We sell hand tools to sheet-metal, gutter and body-repair trades, and our customers ask for a hand rivet gun: a hand-powered plier tool that sets blind rivets. We need a design that we can put out for manufacture.

1. It sets ISO 15977 blind rivets of 2.4, 3.2, 4.0 and 4.8 mm. Their mandrels are 1.45, 1.85, 2.3 and 2.8 mm thick.
2. The hardest of these mandrels breaks at about 5.5 kN. The user should need no more than 450 N at the middle of the grips.
3. A wrong rivet that loads the tool to 7 kN must leave nothing permanently deformed.
4. With the 4.8 mm size, one full squeeze draws the mandrel at least 4 mm.
5. The user should be able to set a rivet with one hand while the other steadies the sheet.
6. The tool opens by itself after each squeeze, and the broken mandrel leaves it without being picked out.
7. Changing rivet size and cleaning the gripping parts must need nothing that isn't carried on the tool.
8. It stays shut in a tool bag and opens without a tool. Shut, it fits a pouch space of 300 x 100 x 40 mm.
9. It weighs no more than 650 g.
10. It lives in vans and on building sites, with damp, grit and aluminium dust.
11. We expect to sell 50,000 a year. It is a mid-priced trade tool: cost matters, but it must outlast the cheapest ones.

The choice of processes and suppliers is open.

# The design

**What a 5.5 kN mandrel asks of a hand**

At 450 N, the hand needs at least 5,500 / 450 = 12 times more force at the mandrel, before friction. The 300 mm length limit leaves about 185 mm from a pivot in the head to the middle of the grip.

One-handed use conflicts with this. Pulling 5.5 kN over 4 mm takes up to 22 J. Grips that measure 62 mm across when shut can open to about 100 mm for one hand, which gives 38 mm of travel. If the load held throughout, that would take 22 / 0.038 = 580 N. I therefore give the tool a full stroke that two hands begin, and put the shortfall on need 5 to the buyer.

**One lever and a short offset**

A two-stage linkage would halve the hand force but double the hand's travel. The single lever already swings 34 degrees, or 110 mm at mid-grip, and 220 mm is not usable. It would also add pins that wear in grit. I choose one lever with one pivot.

The pivot lies 11 mm below the line of pull. It can't come much closer, because the 13.8 mm jaw case and the 6.92 mm pin would touch at 10.4 mm. Further away, the hand force rises in proportion. The fork's centre is 11.5 mm above the pivot, so the hand needs 5,500 x 11.5 / 185 = 342 N, or an estimated 390 N with friction. The 34 degree swing moves the case 6.6 mm.

**A fork shaped for its own contact**

The lever's two walls end in a fork that pulls on shoulders in the jaw case. Each wall is 2.5 mm thick, so the contact carries 5,500 / 5 = 1,100 N/mm. On a 12 mm radius, steel on steel gives √(1,100 x 115,000 / (π x 12)) = about 1,830 MPa, against first yield near 2,200 MPa at 46 HRC. At the 7 kN of need 3 it is 2,070 MPa, only 6% under that. A 5 mm radius would reach 2,840 MPa even at 5.5 kN, and dent. The rear face therefore has the 12 mm radius, and the front face, which only returns the case, has 5 mm.

A cast aluminium lever would be lighter, but the same contact would still press it at about 1,300 MPa. The lever is a folded channel of C45 steel, 17 mm wide. Its back has room for three threaded collars that hold the spare nosepieces.

**Gripping four mandrels with one pair of jaws**

Two jaws slide in a 20 degree cone in the case. A spring and a wedge-ended pusher keep them forward, so the first part of the squeeze closes them and more pull tightens them. Three jaws would hold more evenly, but would add 50,000 small hardened pieces a year and need a three-sided pusher.

The jaws close to 1.0 mm, under the thinnest mandrel. When the tool opens, their tips meet the nosepiece's inner end and are parted. The nosepiece shanks are 9.4, 10.6, 12.0 and 13.4 mm long, so each size parts the jaws to its own bore. The bores are 1.7, 2.2, 2.7 and 3.2 mm.

The stub then falls through the pusher, spring and retaining screw. The narrowest of these bores is 3.5 mm, for a 2.8 mm mandrel.

**The case, the most heavily worked piece**

The case is 42CrMo4, turned, milled and hardened. Its notches leave 0.88 mm of wall over the 9.25 mm bore. The net section is about 66 mm², so the mean tension is 83 MPa. The peak is at the root of the pulling shoulder, which has a 0.5 mm radius. I estimate up to 880 MPa there, against about 970 MPa for repeated pulls, still to be tested.

**Body: casting against pressed steel**

A pressed steel body would need a separate turned nose, joined in line with the pivot. A die casting in A380 gives nose, cheeks, stop and handle in one piece, and 50,000 a year pays for the die. One slide forms the pocket and channel from the rear, so these open rearward with draft. The nose bore, thread and cross holes are machined.

The pin carries the mandrel's pull plus the hand, 5.84 kN before friction. On two 4 mm cheeks the mean pressure is 5,840 / (8 x 6.92) = 105 MPa. The pocket is 19 mm wide at the pivot, 1 mm clear of the lever on each side before coating, because folded walls never stand quite square and a rubbing lever would not open.

**Opening, stopping and staying shut**

A compression spring between the handles would sit among the fingers. A torsion spring of 2.2 mm wire lies inside the lever instead. It gives about 16.7 N mm per degree and is wound 68 degrees when the tool is latched. Its coil rides on the lever below the pivot, so opening unwinds it by about 44 degrees. The remaining 24 x 16.7 = 400 N mm turns the lever with about 500 N mm, against an estimated 385 N mm for the lever's weight and the jaw spring.

A hardened dowel ends the opening and also carries the tail of the jaw case. A rib in the body ends the closing, 1.7 degrees past the latched position. That margin lets the user squeeze, slacken the wire latch and push it off the lever grip's bead.

**Everything carried on the tool**

A stamped 2 mm spanner sits in a soft holder on the fixed grip. Its open end fits the 10 mm hexagons, and its tail turns the retaining screw. Screw, spring, pusher and jaws then come out through the open back of the head.

**Processes for the remaining pieces**

- The lever is blanked and folded in a progressive die, then sized, drilled, tapped, hardened and painted. Its cross holes come after forming, so that they line up.
- The jaws are metal injection moulded, since their teeth would be slow to cut.
- The pusher is turned and milled. The pivot pin and retaining screw are cold headed. The nosepieces share one head and thread.
- The grips are moulded in TPE over tapered cores. They are tight on the handles and held by 0.5 mm barbs.
- Both springs and the stainless latch are formed from wire.

The bought parts are a DIN 6799 size 5 clip, a 4 x 26 mm hardened dowel, a 5 x 16 mm slotted pin and a nylon spacer inside the opening spring.

**Order of assembly**

1. Put the jaws, pusher and jaw spring into the case and close it with the retaining screw.
2. Lay the opening spring and its spacer in the lever and press in the slotted pin. Set the case in the fork.
3. Slide this group into the body from behind with the lever swung open, so that the slack spring's leg lands between two horns on the rib.
4. Fit the pivot pin and clip, then press in the dowel.
5. Push on the grips, then add nosepieces, spanner and latch.

**Check against the brief**

1. Four rivet sizes: met for fit, with bores 0.25 to 0.4 mm over their mandrels. The jaws' hold on each mandrel is to be tested.
2. 450 N at 5.5 kN: to be tested. The estimate is 390 N.
3. No permanent set at 7 kN: to be tested. A bare hexagon would seat on a ring of 40 mm², so 7,000 / 40 = 175 MPa would act on aluminium that yields near 160 MPa, and the seat could bed in. All four nosepieces therefore have a round 12 mm flange, 1 mm thick, under the hexagon: on π/4 x (12² - 7²) = 75 mm², 7 kN gives 93 MPa. The pin holes then carry 134 MPa on average, and the case's notch root an estimated 880 x 7 / 5.5 = 1,120 MPa. Before release, the case's hardness must be set for a yield above that, and the fork's contact worked out for walls that share the load unevenly.
4. 4 mm of draw: to be tested. Of 6.6 mm, closing the jaws takes 1.3 mm and the notch play 0.3 mm. Tooth bite takes more, and I estimate 4.5 mm left.
5. One hand: missed for a full stroke. The open grips are about 165 mm across at their middle. Question to the buyer, to be answered before dies are ordered: may two hands begin the stroke, or are several short one-handed squeezes better, at the cost of need 4?
6. Self-opening and stub release: to be tested. The spring torque and passage allow both.
7. Carried tools: met, with three spare nosepieces and the spanner on board.
8. Pouch: met, at 269 x 94 x 33 mm. Staying shut in a tool bag: to be tested. Pulling hard on the latched handles will bend the latch, which is made for the spring's 6 N or so. The pull it must bear in a bag has to be settled before release, and its 1.6 mm wire thickened if that falls short. Opening without a tool: met, as the latch comes free after 1.2 of the 1.7 degrees of squeeze.
9. Mass: met, at 557 g.
10. Damp and grit: to be tested. Body and lever are coated, and the pivot pin, nosepieces and spanner are zinc plated. The blackened pieces and the jaws depend on oil.
11. Volume: the processes suit 50,000 a year. Price: not costed. Outlasting the cheapest tools: not shown; samples must be run beside them at 5.5 kN until they wear out.

One more weak spot: fully shut, the grips are about 18 mm apart at their middle but only about 7 mm apart beside the spanner holder. Fingers must stay below it. Both grips therefore have a moulded stop on the outer edge, 6 mm high and level with the holder's lower end, clear of the spanner's way out. Whether 6 mm keeps a gloved hand from sliding up to the holder has to be tried on samples; the pouch leaves 100 - 94 = 6 mm if the stops must grow.

design.py (build123d, millimetres) builds the pieces and their assembly, and ends with product, the parts list, where each made piece names the folder of its shop programs. Its other words: bodies: what moves as one, the first standing still; joins: how the copies of a body hold; joints: a tree, each at 0 in the pose drawn; after: joints that move first; holds_by: the pair that keeps a setting, or hand, or load; loose: taken away before the rest moves; stops: copies that meet at the end of a range; loops: pins that close a linkage; followers: pushed along until they touch; springs: their two ends; order: each copy with the way it comes from, and how far; show: about six seconds of the product at work; stands: false if it is held, hung or bolted down; along: threaded on before the wire is fixed; in_place: wound, tied or threaded where it sits; yearly: how many are made in a year; spec: the ratings, loads, sizes and flows of such a product.

FILE: design.py
from math import acos, atan2, cos, degrees, hypot, radians, sin, sqrt, tan

from build123d import *


def polar(r, angle):
    return Vector(r * cos(radians(angle)), r * sin(radians(angle)))


def slope(angle):
    return tan(radians(angle))


def at(frame, x, z, y=0):
    """A point of a frame."""
    return tuple((frame * Pos(x, y, z)).position)


def way(frame, x, z):
    """A direction of a frame."""
    return tuple(Vector(at(frame, x, z)) - frame.position)


def side(frame, x, z):
    """A point of a frame, seen from the side."""
    return Vector(at(frame, x, z)[::2])


# Head frame: origin on the pivot, x along the nose to the rear, z up.
LEAN, PIVOT_HEIGHT = 5.3, 244.4
AXIS = 11  # pivot to nose axis
SWING, UNLATCH, SQUEEZE = 34, 1.2, 1.7  # from latched, the lever opens, frees the latch, and closes to its stop
DRAFT, EDGE, COATS = 1.5, 0.5, 0.1
ON_TOP, BELOW = [(Align.CENTER, Align.CENTER, end) for end in (Align.MIN, Align.MAX)]

# Body: its outline runs from the chin over the top, round the back and waist to the handle, and up the throat
HEAD_W, HANDLE_W = 27, 20
TOP, TOP_FRONT, TOP_REAR, CHIN = 22, -13, 22, (-25, 1)
THROAT, THROAT_R, BACK, BACK_R, WAIST, WAIST_R = (-1.5, -57), 290, (33.7, -11), 104, (12, -97), 200
FRONT_R, REAR_R, CORNER_R = 2.5, 0.8, 3
CREASE, CREASE_ANGLE, CREASE_L, CREASE_R = (4, -87), 35, 8, 6
NOSE_D, NOSE_TIP_D, NOSE_TIP, NOSE_CONE, NOSE_ROOT = 20, 14.5, -44, 7.5, -12
NOSE = Pos(NOSE_TIP, 0, AXIS) * Rot(0, -90, 0)
BORE_D, BORE_FLOOR = 14, -36  # the jaw case comes up to this floor
POCKET_W, POCKET_FRONT, POCKET_ROOF, POCKET_END, POCKET_R, WALL = 19, -12, 18.5, -88, 1, 3.5  # the lever's walls clear the cheeks even if they stand a degree open
RIB_X, RIB_TOP, RIB_END = 14, -72, -78  # ends the closing and seats the opening spring
HORN_Y, HORN_W, HORN_L, HORN_H, HORN_TOP, HORN_DRAFT = 3.1, 4, 4.6, 4.5, 16.8, 8  # two horns on the rib keep the spring's leg between the lever's walls
CHANNEL_FLOOR, CHANNEL_W, CHANNEL_END_W, CHANNEL_R = 1, 11, 7, 1.5
POCKET_DRAFT, CHANNEL_DRAFT = 1.5, 2.5
HANDLE = Pos(4.5, 0, -119.5) * Rot(0, 1, 0)  # mouth of the fixed grip
HANDLE_L, HANDLE_DEEP, HANDLE_END_DEEP = 118, 13.2, 11.4
HANDLE_END = [side(HANDLE, s * HANDLE_END_DEEP / 2, -HANDLE_L) for s in (1, -1)]
SLIDE_END = 45  # the pockets run out to here
STOP, STOP_D = (12.5, 2), 4  # a hard dowel, which ends the opening and carries the tail of the jaw case
STOP_HOLE, STOP_L = STOP_D - 0.03, 26  # its ends lie just under the cheeks
PIVOT_D = 7
BARBS, BARB_H, BARB_L, BARB_W = (-70, -85, -100), 0.5, 4, 8  # on both handles, from the mouths of their grips

# Lever
SHEET, LEVER_W, BEND_R = 2.5, 17, 3.75
SIZED_R = BEND_R - 0.25  # the insides of the bends are coined 0.1 deep, which sets the walls square
WEB = Pos(25.4, 0, -10.5) * Rot(0, -11.2, 0)  # along the lever's back
WEB_L, CURVE_R, CURVE, TAIL_L = 76.5, 300, 6, 120
TAIL = WEB * Pos(-CURVE_R, 0, -WEB_L) * Rot(0, CURVE, 0) * Pos(CURVE_R, 0, 0)  # mouth of the lever grip
TAIL_DEEP = 13.7
TAIL_END_DEEP, CHANNEL_DEEP = 9, 42
HUB_R, NECK_R, SHOULDER_R = 9, 3, 8.7  # the hollow of the shoulder meets the stop pin
# The fork's broad face pulls the jaw case and its nose returns it; both are arcs about one centre
FORK, FORK_R, FORK_NOSE_R, FORK_SLOPE, FORK_CORNER = Vector(1, 11.5), 12, 5, 14, 1.5
ELBOW = side(TAIL, -TAIL_DEEP, 0)
HEEL = polar(HUB_R, degrees(atan2(ELBOW.Y, ELBOW.X) - acos(HUB_R / ELBOW.length)))
STROKE = FORK.X - FORK.rotate(Axis.Z, SWING).X
SPARE_FIRST, SPARE_PITCH = 26.5, 17.5
COLLAR_D, COLLAR_H = 7.6, 3.7  # extruded inward from pierced pilots; their threads carry only the spares
SPARES = [WEB * Pos(0, 0, -SPARE_FIRST - k * SPARE_PITCH) * Rot(0, 90, 0) for k in range(3)]

# Jaw case, jaws, pusher, jaw spring and retaining screw: z runs from the case's mouth to the rear
CASE_D, CASE_L, CASE_BORE, CASE_MOUTH, MOUTH_L, CONE, CASE_LEAD = 13.8, 50.5, 9.25, 5.6, 0.5, 10, 1.5
CASE_FRONT = BORE_FLOOR + STROKE
CASE_HEAD_D, CASE_FLATS = 17.5, 13.9  # the head's shoulders take the whole thickness of the fork, and its lower flat lies on the stop pin
NOTCH_AT, NOTCH_L = FORK.X + (FORK_R - FORK_NOSE_R) / 2 - CASE_FRONT, FORK_R + FORK_NOSE_R + 0.3
NOTCH_R, NOTCH_LAND, NOTCH_FLARE = 0.5, 2, 55
NOTCH_FLATS = LEVER_W - 2 * SHEET - 2 * NOTCH_R  # the radii at the shoulders' roots end where the fork's walls begin, and keep it in the middle
JAW_L, JAW_TIP_R, JAW_R, BEVEL, JAW_LAND, TIP_BEVEL, TIP_LAND = 12, 2.3, 3.4, 30, 0.5, 45, 0.15
JAW_SEAT = 0.6  # lifted this far, as on the two thickest mandrels, a jaw's back matches the cone; on thinner ones its round shoulders bear
GROOVE_R, GROOVE_DEEP, TEETH, TOOTH_PITCH, TOOTH_H, TOOTH_FIRST = 1.5, 0.5, 8, 0.8, 0.3, 1.4


def jaw_at(lift):
    """Where a jaw's tip lies in the case when the jaw is lifted off the axis."""
    rise = lift if lift > JAW_SEAT else hypot(lift + (sqrt(3) - 1) * JAW_SEAT, JAW_SEAT) - JAW_SEAT
    return MOUTH_L + (JAW_TIP_R + rise - CASE_MOUTH / 2) / slope(CONE)


JAW_AT = jaw_at(0)
PUSHER_D, PUSHER_L, PUSHER_NOSE, PUSHER_BORE, SPIGOT_D, SPIGOT_L, RIDGE_W = 9, 9, 2.8, 3.5, 6.5, 4, 0.6
PUSHER_AT = JAW_AT + JAW_L - (JAW_R - JAW_LAND - RIDGE_W / 2) * slope(BEVEL)
SCREW_D, SCREW_PITCH, SCREW_L, SCREW_BORE, FUNNEL_D, CASE_THREAD_L, CASE_SINK = 10, 0.75, 6.5, 4, 6.6, 7.5, 11.2
SCREW_HEAD_D, SCREW_HEAD_H, SLOT_W, SLOT_DEEP = 12.5, 2.5, 2.4, 1.3
JAW_SPRING_D, JAW_SPRING_WIRE, JAW_SPRING_FREE, JAW_SPRING_COILS = 8.4, 0.8, 33, 9
JAW_SPRING_AT = PUSHER_AT + PUSHER_L
JAW_SPRING_L = CASE_L - SCREW_L - JAW_SPRING_AT

# Nosepieces
HEX_AF, HEX_H, HEX_FLAT_H, HEX_TOP_D = 10, 6.5, 4, 7
FLANGE_D, FLANGE_H = 12, 1  # spreads the mandrel's pull over the body's softer seat
THREAD_D, THREAD_PITCH, THREAD_L, THREAD_SINK, PILOT_D = 6, 0.75, 7.5, 7, 5
NOSEPIECES = {2.4: 1.7, 3.2: 2.2, 4.0: 2.7, 4.8: 3.2}  # ISO 15977 blind rivet: bore for its mandrel

# Pivot pin, with the groove for a DIN 6799 size 5 clip
PIN_HEAD_D, PIN_HEAD_H = 12, 2
PIN_D, PIN_L, CLIP_AT = PIVOT_D - 0.08, HEAD_W + 3.5, HEAD_W + 0.6
CLIP_BORE, CLIP_D, CLIP_T, CLIP_MOUTH, CLIP_GROOVE = 5, 11, 0.7, 4.1, 0.75

# Opening spring: the long leg is cranked to the middle, and lies between the rib's horns and along the body's inner edge
WIRE, WIRE_R, KNEE, LEG_TIP = 2.2, 4.5, (18.2, -83), (13.5, -103)
COIL, COIL_R, COIL_PITCH, COIL_TURNS, PRELOAD = (4, -17.5), 10, 2.5, 3, 68
CRANK_AT, KNEE_Y = 8, -0.6
FOOT, FOOT_Y = side(WEB, -SHEET - WIRE / 2, -20), LEVER_W / 2 - SHEET - BEND_R  # the short leg's foot lies across the flat of the lever's back
SPRING_PIN_D, SPRING_PIN_L, SLEEVE_D, SLEEVE_BORE, SLEEVE_L = 5, 16, 15, 5.3, 10
SPRING_PIN = Vector(COIL) + polar(COIL_R - (WIRE + SLEEVE_D) / 2, 10)  # the legs press the coil against its sleeve
PIN_TIGHT = 0.08  # slotted pins are sold 0.3 to 0.6 over size and close up in their holes

GRIP_R = 3.5
FIXED_W, LEVER_GRIP_W = 24.5, LEVER_W + 5
FIXED_FRONT, FIXED_INNER = [(-10.5, -0.5), (-10.7, -60), (-10.4, -121.5)], [(9.3, -121.5), (9.3, -60), (8.3, -2.5)]
LUG, LUG_R, LUG_BASE, LUG_W, LUG_HOLE = (15, -115.5), 5.5, 13, 7.5, 1.4  # the soft lug grips the latch, which stays where it is put
HOLDER_X, HOLDER_TOP, HOLDER_L, HOLDER_W = 13.5, -3, 19.5, 12  # in line with the handle, so that one core draws both
KEEPER_X, KEEPER_Z, KEEPER_L, KEEPER_W, KEEPER_RAMP = 10.4, -58, 10, 8, 20  # a soft, ramped pad that the spanner is pushed over
LEVER_GRIP_BACK, LEVER_GRIP_INNER = [(3.4, 0), (4.9, -62), (3.3, -117)], [(-12.5, -124), (-13.4, -62), (-16.5, 0)]
BEAD, BEAD_R = (0.9, -120), 4  # the latch lies behind it
HAND_STOPS, HAND_STOP_H, HAND_STOP_W, HAND_STOP_R = (-10.6, 4.2), 6, 12, 1.5  # on the outer edges of the fixed grip and the lever grip
# Rooms as (z, front x, rear x, width, front radius, rear radius): each is about 0.5 under what it holds
FIXED_ROOM = (1, -6.6, 6.3, 19, 2.5, 1), (-HANDLE_L, -5.7, 5.3, 15.2, 2.5, 1)
HOLDER_ROOM = (1, 9.3, 11.5, 6.5, 0.3, 0.3), (-24, 9.55, 11.25, 6, 0.3, 0.3)
LEVER_ROOM = (1, -13.75, -0.2, LEVER_W - 0.2, 0.3, 6.2), (-TAIL_L, -9, -0.7, LEVER_W - 0.9, 0.3, 6)

# Latch
LATCH_WIRE, LATCH_R, LATCH_NARROW, LATCH_WIDE, LATCH_NECK, LATCH_FLARE, LATCH_GAP = 1.6, 2.5, 11, LEVER_GRIP_W + 3.5, 9.5, 17, 1
LATCH_UP, LATCH_DOWN = -24, 139  # it swings from the lever grip to the tail of the fixed one
LATCH_PIVOT, LATCH_BAR = side(HANDLE, *LUG), side(TAIL, 4.2, -115.5)
LATCH_L = (LATCH_BAR - LATCH_PIVOT).length

# Spanner: a flat strip, with an open end for the 10 mm hexagon and a tail for the retaining screw's slot
SPANNER_T, SPANNER_L, SPANNER_X = 2, 45.5, 9.4
SPANNER_W, SPANNER_R, SPANNER_AF, SPANNER_CORNER = 7, 9.5, HEX_AF + 0.15, 1  # opening to ISO 691
SPANNER_Z = HOLDER_TOP - HOLDER_L - SPANNER_R - 0.5


def rim(part):
    """The edges round the two flat sides of a part."""
    sides = [f for f in part.faces() if abs(f.normal_at().Y) > 0.85]
    edges = [e for f in sides for e in f.edges()]
    return [e for e in edges if edges.count(e) == 1]


def drafted(outline, width, radius=0):
    """An outline of the middle plane, drafted to both sides, with rounded edges."""
    with BuildPart() as slab:
        extrude(outline, width / 2, taper=DRAFT)
        mirror(about=Plane.XZ)
        if radius:
            fillet(rim(slab.part), radius)
    return slab.part


def barbs(frame, top, end):
    """Saw teeth on a handle's front edge, which runs from top to end, each (x, z) in its grip's frame."""
    with BuildSketch(Plane.XZ) as teeth:
        for z in BARBS:
            x = top[0] + (end[0] - top[0]) * z / end[1]
            Polygon(*[side(frame, x + dx, z + dz) for dx, dz in ((1, 0), (-BARB_H, 0), (EDGE, -BARB_L), (1, -BARB_L))], align=None)
    return teeth.sketch


def body_outside():
    """The body before its pockets and holes."""
    down, along = polar(-1, CREASE_ANGLE), polar(1, CREASE_ANGLE - 90)
    step = [(-100, HEAD_W / 2), (0, HEAD_W / 2), (CREASE_L, HANDLE_W / 2), (CREASE_L + 100, HANDLE_W / 2 - 100 * slope(DRAFT))]
    with BuildSketch(Plane.XZ) as outline:
        with BuildLine():
            FilletPolyline(CHIN, (TOP_FRONT, TOP), (TOP_REAR, TOP), BACK, WAIST, *HANDLE_END, THROAT, close=True,
                           radius=[CORNER_R, CORNER_R, 0, BACK_R, WAIST_R, 0, 0, THROAT_R])
        make_face()
    slab = drafted(outline.sketch, HEAD_W + 2)
    teeth = drafted(barbs(HANDLE, (-HANDLE_DEEP / 2, 0), (-HANDLE_END_DEEP / 2, -HANDLE_L)), BARB_W)
    with BuildPart() as body:
        add(slab)
        # The head steps down to the handle along a slanted crease
        with BuildSketch(Plane((CREASE[0], 0, CREASE[1]), (down.X, 0, down.Y), (along.X, 0, along.Y))):
            with BuildLine():
                FilletPolyline(*step, *[(x, -y) for x, y in reversed(step)], radius=CREASE_R, close=True)
            make_face()
        extrude(amount=160, both=True, mode=Mode.INTERSECT)
        front = [e for e in rim(body.part) if e.center().X < 0 or e.center().Z > TOP - 1]
        fillet(front, FRONT_R)
        fillet([e for e in rim(body.part) if e.center().X > CREASE[0] + 1 and e.center().Z < TOP - 1 and e.length > FRONT_R], REAR_R)
        add(teeth)
        # Nose
        with BuildSketch(Plane.XY.offset(AXIS)):
            Polygon((NOSE_TIP, 0), (NOSE_ROOT, 0), (NOSE_ROOT, NOSE_D / 2), (NOSE_TIP + NOSE_CONE, NOSE_D / 2), (NOSE_TIP, NOSE_TIP_D / 2), align=None)
        revolve(axis=Axis((0, 0, AXIS), (1, 0, 0)))
    return body.part


def body_pockets():
    """The lever's pocket and the handle's channel, which open to the rear."""
    def inner(part):
        return [e for e in part.edges() if e.center().X < SLIDE_END - 1]

    with BuildPart() as pocket:
        with BuildSketch(Plane.XZ):
            with BuildLine():
                FilletPolyline(*[Vector(p) + (WALL, 0) for p in (CHIN, THROAT, HANDLE_END[1])], (SLIDE_END, HANDLE_END[1].Y),
                               (SLIDE_END, POCKET_ROOF + (SLIDE_END - POCKET_FRONT) * slope(DRAFT)), (POCKET_FRONT, POCKET_ROOF), (POCKET_FRONT, CHIN[1] + 0.5),
                               radius=[0, THROAT_R, 0, 0, 0, 0, 0], close=True)
            make_face()
        extrude(amount=HEAD_W / 2, both=True)
        # The rib is bevelled to take the lever's edges flat
        with BuildSketch(Plane.XZ), Locations((-COATS, 0)):
            Polygon(HEEL, ELBOW, (-SLIDE_END, ELBOW.Y), align=None, rotation=-SQUEEZE)
            split(bisect_by=Plane((RIB_X, RIB_TOP), z_dir=(-slope(DRAFT), -1)))
        extrude(amount=HEAD_W, both=True, mode=Mode.SUBTRACT)
        split(bisect_by=Plane((RIB_X, 0, POCKET_END), z_dir=(slope(DRAFT), 0, 1)))
        for s in (1, -1):
            split(bisect_by=Plane((0, s * POCKET_W / 2, 0), z_dir=(slope(POCKET_DRAFT), -s, 0)))
        fillet(inner(pocket.part), POCKET_R)
        with BuildSketch(Plane.YZ.offset(HORN_TOP - HORN_H)), Locations((0, (RIB_TOP + RIB_END) / 2)), GridLocations(2 * HORN_Y, 0, 2, 1):
            RectangleRounded(HORN_W, HORN_L, POCKET_R * 1.5)
        extrude(amount=HORN_H, taper=HORN_DRAFT, mode=Mode.SUBTRACT)
    with BuildPart() as channel:
        with BuildSketch(Plane.YZ.offset(CHANNEL_FLOOR)):
            end = HANDLE_END[0].Y + WALL
            Polygon((CHANNEL_W / 2, RIB_END), (-CHANNEL_W / 2, RIB_END), (-CHANNEL_END_W / 2, end), (CHANNEL_END_W / 2, end), align=None)
        extrude(amount=SLIDE_END - CHANNEL_FLOOR, taper=-CHANNEL_DRAFT)
        fillet(inner(channel.part), CHANNEL_R)
    return pocket.part, channel.part


def make_body():
    outside, pockets = body_outside(), body_pockets()
    with BuildPart() as body:
        add(outside)
        add(pockets, mode=Mode.SUBTRACT)
        with BuildSketch(Plane.YZ.offset(BORE_FLOOR)), Locations((0, AXIS)):
            Circle(BORE_D / 2)
        extrude(amount=-BORE_FLOOR, mode=Mode.SUBTRACT)
        with Locations(NOSE):
            CounterSinkHole(THREAD_D / 2, THREAD_SINK / 2, -NOSE_TIP, 90)
        with BuildSketch(Plane.XZ):
            Circle(PIVOT_D / 2)
            with Locations(STOP):
                Circle(STOP_HOLE / 2)
        extrude(amount=HEAD_W, both=True, mode=Mode.SUBTRACT)
    return body.part


def lever_form(inset=0, bend_r=BEND_R):
    """The outside of the lever's channel, or with an inset its inside."""
    half = LEVER_W / 2 - inset
    with BuildPart() as form:
        with BuildLine() as back:
            straight = Line(at(WEB, 0, CHANNEL_DEEP), at(WEB, 0, -WEB_L))
            curve = TangentArc(straight @ 1, TAIL.position, tangent=straight % 1)
            Line(curve @ 1, at(TAIL, 0, -TAIL_L - 10))
        with BuildSketch(Plane(WEB).offset(CHANNEL_DEEP)):
            with BuildLine():
                FilletPolyline((-CHANNEL_DEEP, half), (-CHANNEL_DEEP, -half), (-inset, -half), (-inset, half), close=True,
                               radius=[0, 0] + [bend_r + SHEET - inset] * 2)
            make_face()
        sweep(path=back.line)
    return form.part


def lever_outline():
    """The lever's walls from the side: fork, hub, shoulder and arm."""
    corner = side(WEB, (HUB_R - WEB.position.X) / way(WEB, 1, 0)[0], 0)
    teeth = barbs(TAIL, (-TAIL_DEEP, 0), (-TAIL_END_DEEP, -TAIL_L))
    with BuildSketch(Plane.XZ) as outline:
        with Locations(Location(FORK, -FORK_SLOPE)):
            Circle(FORK_R)
            with Locations((0, FORK_NOSE_R)):
                Rectangle(2 * FORK_R, 2 * FORK_R, align=(Align.MIN, Align.MAX), mode=Mode.INTERSECT)
            fillet(vertices().sort_by_distance(FORK + (FORK_R, FORK_NOSE_R))[0], FORK_CORNER)
            Circle(FORK_NOSE_R)
        Circle(HUB_R)
        Polygon((0, 0), HEEL, ELBOW, side(TAIL, -TAIL_END_DEEP, -TAIL_L), side(TAIL, 1, -TAIL_L), side(WEB, 1, -WEB_L), side(WEB, 1, 0),
                corner, (HUB_R, FORK.Y), align=None)
        fillet([v for v in vertices() if 1 < v.Y < HUB_R], NECK_R)
        fillet(vertices().sort_by_distance(corner)[0], SHOULDER_R)
        add(teeth)
    return outline.sketch


def make_lever():
    outside, inside, outline = lever_form(), lever_form(SHEET, SIZED_R), lever_outline()
    with BuildPart() as lever:
        add(outside)
        add(inside, mode=Mode.SUBTRACT)
        extrude(outline, LEVER_W, both=True, mode=Mode.INTERSECT)
        with BuildSketch(Plane.XZ):
            Circle(PIVOT_D / 2)
            with Locations(SPRING_PIN):
                Circle(SPRING_PIN_D / 2)
        extrude(amount=LEVER_W, both=True, mode=Mode.SUBTRACT)
        with Locations(*SPARES):
            with Locations((0, 0, -SHEET / 2)):
                Cylinder(COLLAR_D / 2, COLLAR_H - SHEET / 2, align=BELOW)
            CounterSinkHole(THREAD_D / 2, THREAD_SINK / 2, BEND_R + SHEET, 90)
    return lever.part


def turned(*profile):
    """A round piece from its (r, z) profile."""
    with BuildPart() as piece:
        with BuildSketch(Plane.XZ):
            Polygon(*profile, align=None)
        revolve(axis=Axis.Z)
    return piece.part


def case_outside():
    """(r, z) along the barrel and the head."""
    r, head = CASE_D / 2, CASE_HEAD_D / 2
    return [(r - CASE_LEAD, 0), (r, CASE_LEAD), (r, NOTCH_AT), (head, NOTCH_AT + head - r), (head, CASE_L - EDGE), (head - EDGE, CASE_L)]


def case_notches():
    """The two notches, which flare below the fork's faces to clear its neck."""
    r = CASE_HEAD_D / 2
    half = [(-r, NOTCH_L / 2), (NOTCH_LAND, NOTCH_L / 2), (r, NOTCH_L / 2 + (r - NOTCH_LAND) * slope(NOTCH_FLARE))]
    with BuildPart() as notches:
        with BuildSketch(Plane.XZ.offset(NOTCH_FLATS / 2)), Locations((0, NOTCH_AT)):
            Polygon(*[(x, -z) for x, z in half], *reversed(half), align=None)
        extrude(amount=r)
        fillet(edges().group_by(Axis.Y)[-1], NOTCH_R)
        mirror(about=Plane.XZ)
    return notches.part


def make_jaw_case():
    bore, mouth, thread_end = CASE_BORE / 2, CASE_MOUTH / 2, CASE_L - CASE_THREAD_L
    sleeve = turned((mouth, 0), *case_outside(), (CASE_SINK / 2, CASE_L), (SCREW_D / 2, CASE_L - (CASE_SINK - SCREW_D) / 2), (SCREW_D / 2, thread_end),
                    (bore, thread_end), (bore, MOUTH_L + (bore - mouth) / slope(CONE)), (mouth, MOUTH_L))
    notches = case_notches()
    with BuildPart() as case:
        add(sleeve)
        Box(CASE_FLATS, 2 * CASE_HEAD_D, CASE_L, align=ON_TOP, mode=Mode.INTERSECT)
        add(notches, mode=Mode.SUBTRACT)
    return case.part

def jaw_blank():
    """A tapered back between two round shoulders, flat toward -x."""
    with BuildPart() as blank:
        for z, r in ((0, JAW_TIP_R), ((JAW_R - JAW_TIP_R) / slope(CONE), JAW_R), (JAW_L, JAW_R)):
            with BuildSketch(Plane.XY.offset(z)):
                with Locations(Location((-JAW_SEAT, 0), 180)):
                    Circle(r + JAW_SEAT)
                Rectangle(2 * r, 2 * r, align=(Align.MIN, Align.CENTER), mode=Mode.INTERSECT)
                fillet(vertices().group_by(Axis.X)[-1], r - JAW_SEAT)
        loft(ruled=True)
    return blank.part

def make_jaw():
    axis = GROOVE_DEEP - GROOVE_R
    crest, root = axis + GROOVE_R, axis + GROOVE_R + TOOTH_H
    tooth = [(root, 0), (crest, 0.55), (crest, 0.65), (root, 0.72)]  # steep side to the rear
    teeth = [(x, TOOTH_FIRST + k * TOOTH_PITCH + z) for k in range(TEETH) for x, z in tooth]
    blank = jaw_blank()
    with BuildPart() as jaw:
        add(blank)
        with BuildSketch(Plane.XZ):
            Polygon((axis, 0), (root, 0), *teeth, (root, JAW_L), (axis, JAW_L), align=None)
        revolve(axis=Axis((axis, 0, 0), (0, 0, 1)), mode=Mode.SUBTRACT)
        # Bevels, on which nosepiece and pusher part the jaws; the steeper one parts the tips first
        split(bisect_by=Plane((JAW_TIP_R - TIP_LAND, 0, 0), z_dir=(slope(TIP_BEVEL), 0, 1)))
        split(bisect_by=Plane((JAW_R - JAW_LAND, 0, JAW_L), z_dir=(slope(BEVEL), 0, -1)))
    return jaw.part


def make_pusher():
    end = PUSHER_L + SPIGOT_L
    plunger = turned((PUSHER_BORE / 2, 0), (PUSHER_D / 2 - EDGE, 0), (PUSHER_D / 2, PUSHER_NOSE), (PUSHER_D / 2, PUSHER_L),
                     (SPIGOT_D / 2, PUSHER_L), (SPIGOT_D / 2, end), (PUSHER_BORE / 2, end))
    with BuildPart() as pusher:
        add(plunger)
        for s in (1, -1):
            split(bisect_by=Plane((s * RIDGE_W / 2, 0, 0), z_dir=(-s * slope(BEVEL), 0, 1)))
    return pusher.part


def tube(d, bore, length):
    with BuildPart() as piece:
        Cylinder(d / 2, length, align=ON_TOP)
        Hole(bore / 2)
    return piece.part


def make_jaw_spring():
    return tube(JAW_SPRING_D, JAW_SPRING_D - 2 * JAW_SPRING_WIRE, JAW_SPRING_L)


def make_sleeve():
    return tube(SLEEVE_D, SLEEVE_BORE, SLEEVE_L)


def make_retaining_screw():
    with BuildPart() as screw:
        Cylinder(SCREW_HEAD_D / 2, SCREW_HEAD_H, align=ON_TOP)
        chamfer(edges().sort_by(Axis.Z)[-1], EDGE)
        with Locations((0, 0, -SCREW_L)):
            Cylinder(SCREW_D / 2, SCREW_L, align=ON_TOP)
        chamfer(edges().sort_by(Axis.Z)[0], EDGE)
        with Locations(Plane.YX.offset(SCREW_L)):
            CounterSinkHole(SCREW_BORE / 2, FUNNEL_D / 2, counter_sink_angle=60)  # leads the stub in
        with Locations((0, 0, SCREW_HEAD_H)):
            Box(2 * SCREW_HEAD_D, SLOT_W, 2 * SLOT_DEEP, mode=Mode.SUBTRACT)
    return screw.part


def nosepiece_profile(rivet):
    """(r, z) from the inner tip to the face on which the rivet's flange bears; the shank is as long as parts the jaws to its bore."""
    tip, lift = NOSEPIECES[rivet] / 2 + TIP_LAND, NOSEPIECES[rivet] / 2 - GROOVE_DEEP
    shank = round(BORE_FLOOR - NOSE_TIP + jaw_at(lift) + (JAW_TIP_R - TIP_LAND + lift - tip) * slope(TIP_BEVEL), 1)
    return [(tip, -shank), (PILOT_D / 2, -shank + (PILOT_D / 2 - tip) * slope(TIP_BEVEL)), (PILOT_D / 2, -THREAD_L),
            (THREAD_D / 2, -THREAD_L + (THREAD_D - PILOT_D) / 2), (THREAD_D / 2, 0), (FLANGE_D / 2, 0),
            (FLANGE_D / 2, HEX_FLAT_H), (HEX_TOP_D / 2, HEX_H)]


def make_nosepiece(rivet):
    bore, profile = NOSEPIECES[rivet], nosepiece_profile(rivet)
    blank = turned((bore / 2, profile[0][1]), *profile, (bore / 2, HEX_H))
    with BuildPart() as nosepiece:
        add(blank)
        with BuildSketch(Plane.XY.offset(FLANGE_H)):
            Circle(FLANGE_D)
            RegularPolygon(HEX_AF / 2, 6, major_radius=False, mode=Mode.SUBTRACT)
        extrude(amount=HEX_H, mode=Mode.SUBTRACT)
    return nosepiece.part


def make_pivot_pin():
    with BuildPart() as pin:
        Cylinder(PIN_HEAD_D / 2, PIN_HEAD_H, align=ON_TOP)
        with Locations((0, 0, -PIN_L)):
            Cylinder(PIN_D / 2, PIN_L, align=ON_TOP)
        chamfer([edges().sort_by(Axis.Z)[k] for k in (0, -1)], EDGE)
        with BuildSketch(Plane.XY.offset(-CLIP_AT)):
            Circle(PIN_D)
            Circle(CLIP_BORE / 2, mode=Mode.SUBTRACT)
        extrude(amount=-CLIP_GROOVE, mode=Mode.SUBTRACT)
    return pin.part


def make_clip():
    with BuildPart() as clip:
        with BuildSketch():
            Circle(CLIP_D / 2)
            Circle(CLIP_BORE / 2, mode=Mode.SUBTRACT)
            Rectangle(CLIP_D, CLIP_MOUTH, align=(Align.MIN, Align.CENTER), mode=Mode.SUBTRACT)
        extrude(amount=CLIP_T)
    return clip.part


def make_stop_pin():
    with BuildPart() as pin:
        Cylinder(STOP_D / 2, STOP_L)
        chamfer(edges().filter_by(GeomType.CIRCLE), STOP_D / 10)
    return pin.part


def make_spring_pin():
    """ISO 8752 spring pin as fitted."""
    d = SPRING_PIN_D
    with BuildPart() as pin:
        Cylinder((d + PIN_TIGHT) / 2, SPRING_PIN_L)
        chamfer(edges().filter_by(GeomType.CIRCLE), d / 10)
        Hole(0.3 * d)
        Box(d, d / 10, SPRING_PIN_L, align=(Align.MIN, Align.CENTER, Align.CENTER), mode=Mode.SUBTRACT)
    return pin.part


def spring_legs():
    """The corners of the long leg from its tip, the angle of the coil, and the corners of the short leg to its foot."""
    long, short = Vector(KNEE) - COIL, FOOT - COIL
    start, end = degrees(atan2(long.Y, long.X) - acos(COIL_R / long.length)), degrees(atan2(short.Y, short.X) + acos(COIL_R / short.length))
    wrap = 360 * COIL_TURNS + (start - end) % 360
    half, first, last = COIL_PITCH * wrap / 720, Vector(COIL) + polar(COIL_R, start), Vector(COIL) + polar(COIL_R, end)
    legs = ([(Vector(LEG_TIP), 0), (Vector(KNEE), KNEE_Y), (first + polar(CRANK_AT, start + 90), half), (first, half)],
            [(last, -half), (FOOT, -half), (FOOT, FOOT_Y)])
    long, short = [[Vector(p.X, y, p.Y) for p, y in leg] for leg in legs]
    return long, wrap, short


def make_opening_spring():
    long, _, short = spring_legs()
    centre = Vector(COIL[0], long[-1].Y, COIL[1])
    with BuildPart() as spring:
        with BuildLine() as path:
            FilletPolyline(*long, radius=WIRE_R)
            add(Plane(centre, long[-1] - centre, (0, -1, 0)) * Edge.make_helix(COIL_PITCH, 2 * centre.Y, COIL_R, lefthand=True))
            FilletPolyline(*short, radius=WIRE_R)
        with BuildSketch(Plane(path.line @ 0, z_dir=path.line % 0)):
            Circle(WIRE / 2)
        sweep(path=path.wire(), transition=Transition.TRANSFORMED)
    return spring.part


def hand_stop(x, out):
    """A stop on a grip's outer edge, rooted in its wall, that keeps the hand below the spanner holder."""
    level = HOLDER_TOP - HOLDER_L
    corners = [(-3, 10.5), (HAND_STOP_H, 7.5), (HAND_STOP_H, -0.5), (-3, -1.5)]
    with BuildSketch(Plane.XZ) as outline:
        with BuildLine():
            FilletPolyline(*[(x + out * dx, level + dz) for dx, dz in corners], radius=HAND_STOP_R, close=True)
        make_face()
    return drafted(outline.sketch, HAND_STOP_W)


def fixed_grip_outside():
    with BuildSketch(Plane.XZ) as outline:
        with BuildLine():
            front, inner = ThreePointArc(*FIXED_FRONT), ThreePointArc(*FIXED_INNER)
            Line(front @ 1, inner @ 0)
            Line(inner @ 1, front @ 0)
        make_face()
        fillet(vertices().group_by(Axis.Y)[0].sort_by(Axis.X)[0], BEAD_R)
    sleeve = drafted(outline.sketch, FIXED_W)
    with BuildSketch(Plane.XZ) as lug:
        with Locations(LUG):
            Circle(LUG_R)
        with Locations((FIXED_INNER[0][0] - 2, LUG[1] + 0.7)):
            Rectangle(1, LUG_BASE)
        make_hull()
    with BuildSketch(Plane.XZ) as holder, Locations((HOLDER_X, HOLDER_TOP)):
        Rectangle(HOLDER_X / 2, HOLDER_L, align=Align.MAX)
    with BuildSketch(Plane.XZ) as keeper, Locations((KEEPER_X, KEEPER_Z)):
        Trapezoid(KEEPER_L + 4 / slope(KEEPER_RAMP), 2, KEEPER_RAMP, rotation=-90, align=(Align.CENTER, Align.MAX))
    extras = drafted(lug.sketch, LUG_W, 0.8), drafted(holder.sketch, HOLDER_W, 1), drafted(keeper.sketch, KEEPER_W), hand_stop(HAND_STOPS[0], -1)
    with BuildPart() as grip:
        add(sleeve)
        fillet([e for e in rim(grip.part) if e.center().Z < HOLDER_TOP], GRIP_R)
        add(extras)
        with BuildSketch(Plane.XZ), Locations(LUG):
            Circle(LUG_HOLE / 2)
        extrude(amount=LUG_W, both=True, mode=Mode.SUBTRACT)
    return grip.part


def core(*sections):
    """A tapered room through sections (z, front x, rear x, width, front radius, rear radius)."""
    with BuildPart() as room:
        for z, front, rear, width, front_r, rear_r in sections:
            with BuildSketch(Plane.XY.offset(z)):
                with BuildLine():
                    FilletPolyline((front, width / 2), (front, -width / 2), (rear, -width / 2), (rear, width / 2), close=True, radius=[front_r] * 2 + [rear_r] * 2)
                make_face()
        loft(ruled=True)
    return room.part


def fixed_grip_rooms():
    """The rooms for handle and spanner, both tight on what they hold."""
    return core(*FIXED_ROOM), core(*HOLDER_ROOM)


def make_fixed_grip():
    outside, rooms = fixed_grip_outside(), fixed_grip_rooms()
    with BuildPart() as grip:
        add(outside)
        add(rooms, mode=Mode.SUBTRACT)
    return grip.part


def lever_grip_outside():
    with BuildSketch(Plane.XZ) as outline:
        with BuildLine():
            back, inner = ThreePointArc(*LEVER_GRIP_BACK), ThreePointArc(*LEVER_GRIP_INNER)
            Polyline(back @ 1, BEAD, (BEAD[0], BEAD[1] - BEAD_R), inner @ 0)
            Line(inner @ 1, back @ 0)
        make_face()
        with Locations(BEAD):
            Circle(BEAD_R)
        fillet(vertices().sort_by_distance(LEVER_GRIP_INNER[0])[0], BEAD_R)
        fillet(vertices().sort_by_distance(LEVER_GRIP_BACK[2])[0], 1)
    sleeve = drafted(outline.sketch, LEVER_GRIP_W)
    stop = hand_stop(HAND_STOPS[1], 1)
    with BuildPart() as grip:
        add(sleeve)
        fillet([e for e in rim(grip.part) if e.center().Z < -1], GRIP_R)
        add(stop)
    return grip.part


def make_lever_grip():
    outside, room = lever_grip_outside(), core(*LEVER_ROOM)
    with BuildPart() as grip:
        add(outside)
        add(room, mode=Mode.SUBTRACT)
    return grip.part


def latch_corners():
    half = [(0, LATCH_GAP / 2), (0, LATCH_NARROW / 2), (LATCH_NECK, LATCH_NARROW / 2), (LATCH_FLARE, LATCH_WIDE / 2), (LATCH_L, LATCH_WIDE / 2)]
    return [(x, -y) for x, y in half] + half[::-1]


def make_latch():
    with BuildPart() as latch:
        with BuildLine() as path:
            FilletPolyline(*latch_corners(), radius=LATCH_R)
        with BuildSketch(Plane(path.line @ 0, z_dir=path.line % 0)):
            Circle(LATCH_WIRE / 2)
        sweep()
    return latch.part


def spanner_outline():
    with BuildSketch() as outline:
        Circle(SPANNER_R)
        Rectangle(SPANNER_W, SPANNER_L, align=(Align.CENTER, Align.MIN))
        Circle(SPANNER_AF / 2, mode=Mode.SUBTRACT)
        Rectangle(SPANNER_AF, SPANNER_R, align=(Align.CENTER, Align.MAX), mode=Mode.SUBTRACT)
        fillet([v for v in vertices() if abs(v.Y) > 1], SPANNER_CORNER)
    return outline.sketch


def make_spanner():
    outline = spanner_outline()
    with BuildPart() as spanner:
        extrude(outline, SPANNER_T)
    return spanner.part


POSE = Pos(0, 0, PIVOT_HEIGHT) * Rot(0, LEAN, 0)
CASE = POSE * Pos(CASE_FRONT, 0, AXIS) * Rot(0, 90, 0)
ACROSS = Rot(90, 0, 0)
LATCH_ANGLE = degrees(atan2(LATCH_BAR.Y - LATCH_PIVOT.Y, LATCH_BAR.X - LATCH_PIVOT.X))

if __name__ == "__main__":
    jaw = make_jaw()
    assembly = Compound(children=[
        POSE * make_body(),  # Body-1
        POSE * make_lever(),  # Lever-1
        POSE * Pos(0, -HEAD_W / 2, 0) * ACROSS * make_pivot_pin(),  # Pivot pin-1
        POSE * Pos(0, CLIP_AT + CLIP_T - HEAD_W / 2, 0) * ACROSS * make_clip(),  # Clip-1
        POSE * Pos(STOP[0], 0, STOP[1]) * ACROSS * make_stop_pin(),  # Stop pin-1
        CASE * make_jaw_case(),  # Jaw case-1
        *[CASE * Pos(0, 0, JAW_AT) * Rot(0, 0, turn) * jaw for turn in (0, 180)],  # Jaw
        CASE * Pos(0, 0, PUSHER_AT) * make_pusher(),  # Pusher-1
        CASE * Pos(0, 0, JAW_SPRING_AT) * make_jaw_spring(),  # Jaw spring-1
        CASE * Pos(0, 0, CASE_L) * make_retaining_screw(),  # Retaining screw-1
        POSE * NOSE * make_nosepiece(4.8),  # Nosepiece 48-1
        POSE * SPARES[0] * Rot(0, 0, 30) * make_nosepiece(2.4),  # Nosepiece 24-1
        POSE * SPARES[1] * make_nosepiece(3.2),  # Nosepiece 32-1
        POSE * SPARES[2] * make_nosepiece(4.0),  # Nosepiece 40-1
        POSE * make_opening_spring(),  # Opening spring-1
        POSE * Pos(SPRING_PIN.X, 0, SPRING_PIN.Y) * ACROSS * Rot(0, 0, 180) * make_spring_pin(),  # Spring pin-1
        POSE * Pos(SPRING_PIN.X, SLEEVE_L / 2, SPRING_PIN.Y) * ACROSS * make_sleeve(),  # Spring sleeve-1
        POSE * HANDLE * make_fixed_grip(),  # Fixed grip-1
        POSE * TAIL * make_lever_grip(),  # Lever grip-1
        POSE * Pos(LATCH_PIVOT.X, 0, LATCH_PIVOT.Y) * Rot(0, -LATCH_ANGLE, 0) * make_latch(),  # Latch-1
        POSE * HANDLE * Pos(SPANNER_X, 0, SPANNER_Z) * Plane.YZ.location * make_spanner(),  # Spanner-1
    ])


def made(folder, material, finish, **more):
    return {"folder": folder, "material": material, "finish": finish, **more}


REAR, FRONT, NEAR, FAR = way(POSE, 1, 0), way(POSE, -1, 0), [0, -1, 0], [0, 1, 0]
JAW_LIFT = CASE_BORE / 2 - JAW_R  # at the wide end of the cone
JAW_RUN = jaw_at(JAW_LIFT) - JAW_AT
SPARE_NAMES = ["Nosepiece 24-1", "Nosepiece 32-1", "Nosepiece 40-1"]

product = {
    "name": "Hand rivet gun",
    "yearly": 50000,
    "stands": False,
    "pieces": {
        "Body": made("body", "aluminium A380", "#b4141c paint"),
        "Lever": made("lever", "steel C45", "black paint"),
        "Pivot pin": made("pivot_pin", "bolt steel 23MnB4", "zinc steel"),
        "Clip": {"bought": "DIN6799 5"},
        "Stop pin": {"bought": "hardened dowel pin ISO 8734 4 x 26", "material": "bearing steel 100Cr6", "finish": "blackened steel"},
        "Spring pin": {"bought": "slotted spring pin ISO 8752 5 x 16", "material": "spring steel", "finish": "blackened steel"},
        "Spring sleeve": {"bought": "round spacer 15 x 5.3 x 10", "material": "PA6", "finish": "black plastic"},
        "Jaw case": made("jaw_case", "alloy steel 42CrMo4", "blackened steel"),
        "Jaw": made("jaw", "alloy steel 42CrMo4", "steel"),
        "Pusher": made("pusher", "steel C45", "blackened steel"),
        "Jaw spring": made("jaw_spring", "spring steel", "blackened steel"),
        "Retaining screw": made("retaining_screw", "cold-heading steel C10C", "blackened steel"),
        **{f"Nosepiece {rivet * 10:.0f}": made(f"nosepiece_{rivet * 10:.0f}", "bolt steel 23MnB4", "zinc steel") for rivet in NOSEPIECES},
        "Opening spring": made("opening_spring", "spring steel", "blackened steel"),
        "Fixed grip": made("fixed_grip", "TPE", "black plastic"),
        "Lever grip": made("lever_grip", "TPE", "black plastic"),
        "Latch": made("latch", "stainless spring steel 301", "stainless steel"),
        "Spanner": made("spanner", "steel C45", "zinc steel"),
    },
    "bodies": {
        "frame": ["Body-1"],
        "lever": ["Lever-1", "Lever grip-1", "Spring pin-1", "Spring sleeve-1", *SPARE_NAMES],
        "case": ["Jaw case-1", "Retaining screw-1", "Jaw spring-1"],
        "lower jaw": ["Jaw-1"],
        "upper jaw": ["Jaw-2"],
        "pusher": ["Pusher-1"],
        "latch": ["Latch-1"],
        "spanner": ["Spanner-1"],
    },
    "joins": [["Stop pin-1", "Body-1", "press"], ["Spring pin-1", "Lever-1", "press"], ["Clip-1", "Pivot pin-1", "snap"],
              ["Fixed grip-1", "Body-1", "press"], ["Lever grip-1", "Lever-1", "press"]],
    "joints": [
        {"name": "lever", "type": "hinge", "on": "frame", "moves": "lever", "at": at(POSE, 0, 0), "axis": NEAR, "range": [-SQUEEZE, SWING],
         "after": {"latch": 90}, "holds_by": ["Latch-1", "Lever grip-1"]},
        {"name": "case", "type": "slide", "on": "frame", "moves": "case", "at": at(POSE, CASE_FRONT, AXIS), "axis": FRONT, "range": [-0.35, STROKE]},
        *[{"name": name, "type": "slide", "on": "case", "moves": name, "at": at(CASE, s * JAW_R, 0),
           "axis": way(CASE, s * JAW_LIFT, JAW_RUN), "range": [0, hypot(JAW_LIFT, JAW_RUN)]}
          for name, s in (("lower jaw", 1), ("upper jaw", -1))],
        {"name": "pusher", "type": "slide", "on": "case", "moves": "pusher", "at": at(CASE, 0, PUSHER_AT), "axis": REAR,
         "range": [0, JAW_RUN - JAW_LIFT * slope(BEVEL)]},
        {"name": "latch", "type": "hinge", "on": "frame", "moves": "latch", "at": at(POSE, LATCH_PIVOT.X, LATCH_PIVOT.Y), "axis": FAR,
         "range": [LATCH_UP, LATCH_DOWN], "after": {"lever": -UNLATCH}, "holds_by": ["Latch-1", "Fixed grip-1"]},
        {"name": "spanner", "type": "slide", "on": "frame", "moves": "spanner", "at": at(POSE * HANDLE, SPANNER_X, SPANNER_Z),
         "axis": way(POSE * HANDLE, 0, -1), "range": [0, SPANNER_L - SPANNER_R], "loose": True},
    ],
    "stops": [{"joint": "case", "at": STROKE, "between": ["Jaw case-1", "Body-1"]},
              {"joint": "lever", "at": SWING, "between": ["Lever-1", "Stop pin-1"]},
              {"joint": "lever", "at": -SQUEEZE, "between": ["Lever-1", "Body-1"]},
              {"joint": "latch", "at": LATCH_DOWN, "between": ["Latch-1", "Fixed grip-1"]}],
    # The fork's two arcs work in the notches like a pin in a slot
    "loops": [{"between": ["case", "lever"], "type": "slot", "at": at(POSE, FORK.X, FORK.Y), "axis": FAR, "along": way(POSE, 0, 1)}],
    "followers": [{"joint": "lower jaw", "between": ["Jaw-1", "Nosepiece 48-1"], "toward": -1},
                  {"joint": "upper jaw", "between": ["Jaw-2", "Nosepiece 48-1"], "toward": -1},
                  {"joint": "pusher", "between": ["Pusher-1", "Jaw-1"], "toward": -1}],
    "springs": [{"copy": "Jaw spring-1", "from": ["pusher", at(CASE, 0, JAW_SPRING_AT)], "to": ["case", at(CASE, 0, CASE_L - SCREW_L)]},
                {"copy": "Opening spring-1", "from": ["frame", at(POSE, *LEG_TIP)], "to": ["lever", at(POSE, FOOT.X, FOOT.Y, FOOT_Y)]}],

    "order": [
        {"group": "chuck", "steps": [
            {"put": ["Jaw case-1"]},
            {"group": "jaws", "steps": [{"put": ["Jaw-1"]}, {"put": ["Jaw-2"], "from": way(POSE, 0, 1), "travel": 10}]},
            {"put": ["@jaws"], "from": REAR, "travel": 55},
            {"put": ["Pusher-1"], "from": REAR, "travel": 45},
            {"put": ["Jaw spring-1"], "from": REAR, "travel": 35},
            {"put": ["Retaining screw-1"], "from": REAR, "travel": 12}]},
        {"group": "lever", "steps": [
            {"put": ["Lever-1"]},
            {"group": "spring", "steps": [{"put": ["Opening spring-1"]}, {"put": ["Spring sleeve-1"], "from": NEAR, "travel": 15}]},
            {"put": ["@spring"], "from": FRONT, "travel": 50},
            {"put": ["Spring pin-1"], "from": NEAR, "travel": 20},
            {"put": ["@chuck"], "from": way(POSE, 0, 1), "travel": 20}]},
        {"put": ["Body-1"]},
        # The lever goes in swung open, so that the slack spring's leg lands between the horns; it is shut once the pin is in
        {"put": ["@lever"], "from": REAR, "travel": 70},
        {"put": ["Pivot pin-1"], "from": NEAR, "travel": 31},
        {"put": ["Clip-1"], "from": FRONT, "travel": 12},
        {"put": ["Stop pin-1"], "from": NEAR, "travel": 28},
        {"put": ["Fixed grip-1"], "from": way(POSE * HANDLE, 0, -1), "travel": 125},
        {"put": ["Lever grip-1"], "from": way(POSE * TAIL, 0, -1), "travel": 125},
        {"put": ["Nosepiece 48-1"], "from": FRONT, "travel": 15},
        {"put": SPARE_NAMES, "from": way(POSE * WEB, 1, 0), "travel": 15},
        {"put": ["Spanner-1"], "from": way(POSE * HANDLE, 0, -1), "travel": 40},
        {"put": ["Latch-1"], "in_place": "opened"},
    ],
    "show": [{"move": {"lever": -UNLATCH}, "seconds": 0.3}, {"move": {"latch": 100}, "seconds": 0.7},
             {"move": {"lever": SWING}, "seconds": 0.9}, {"move": {"lever": 0}, "seconds": 1.3},
             {"move": {"lever": SWING}, "seconds": 0.8}, {"move": {"lever": -UNLATCH}, "seconds": 1.2},
             {"move": {"latch": 0}, "seconds": 0.7}, {"move": {"lever": 0}, "seconds": 0.3}],
    "spec": {"work": [{"drive": "lever", "by": "hand", "out": "case", "travel": 6, "newtons": 5500}],
             "loads": [{"joint": "lever", "newtons": 400}],
             "size": [None, None, 269], "grams": 557},
}
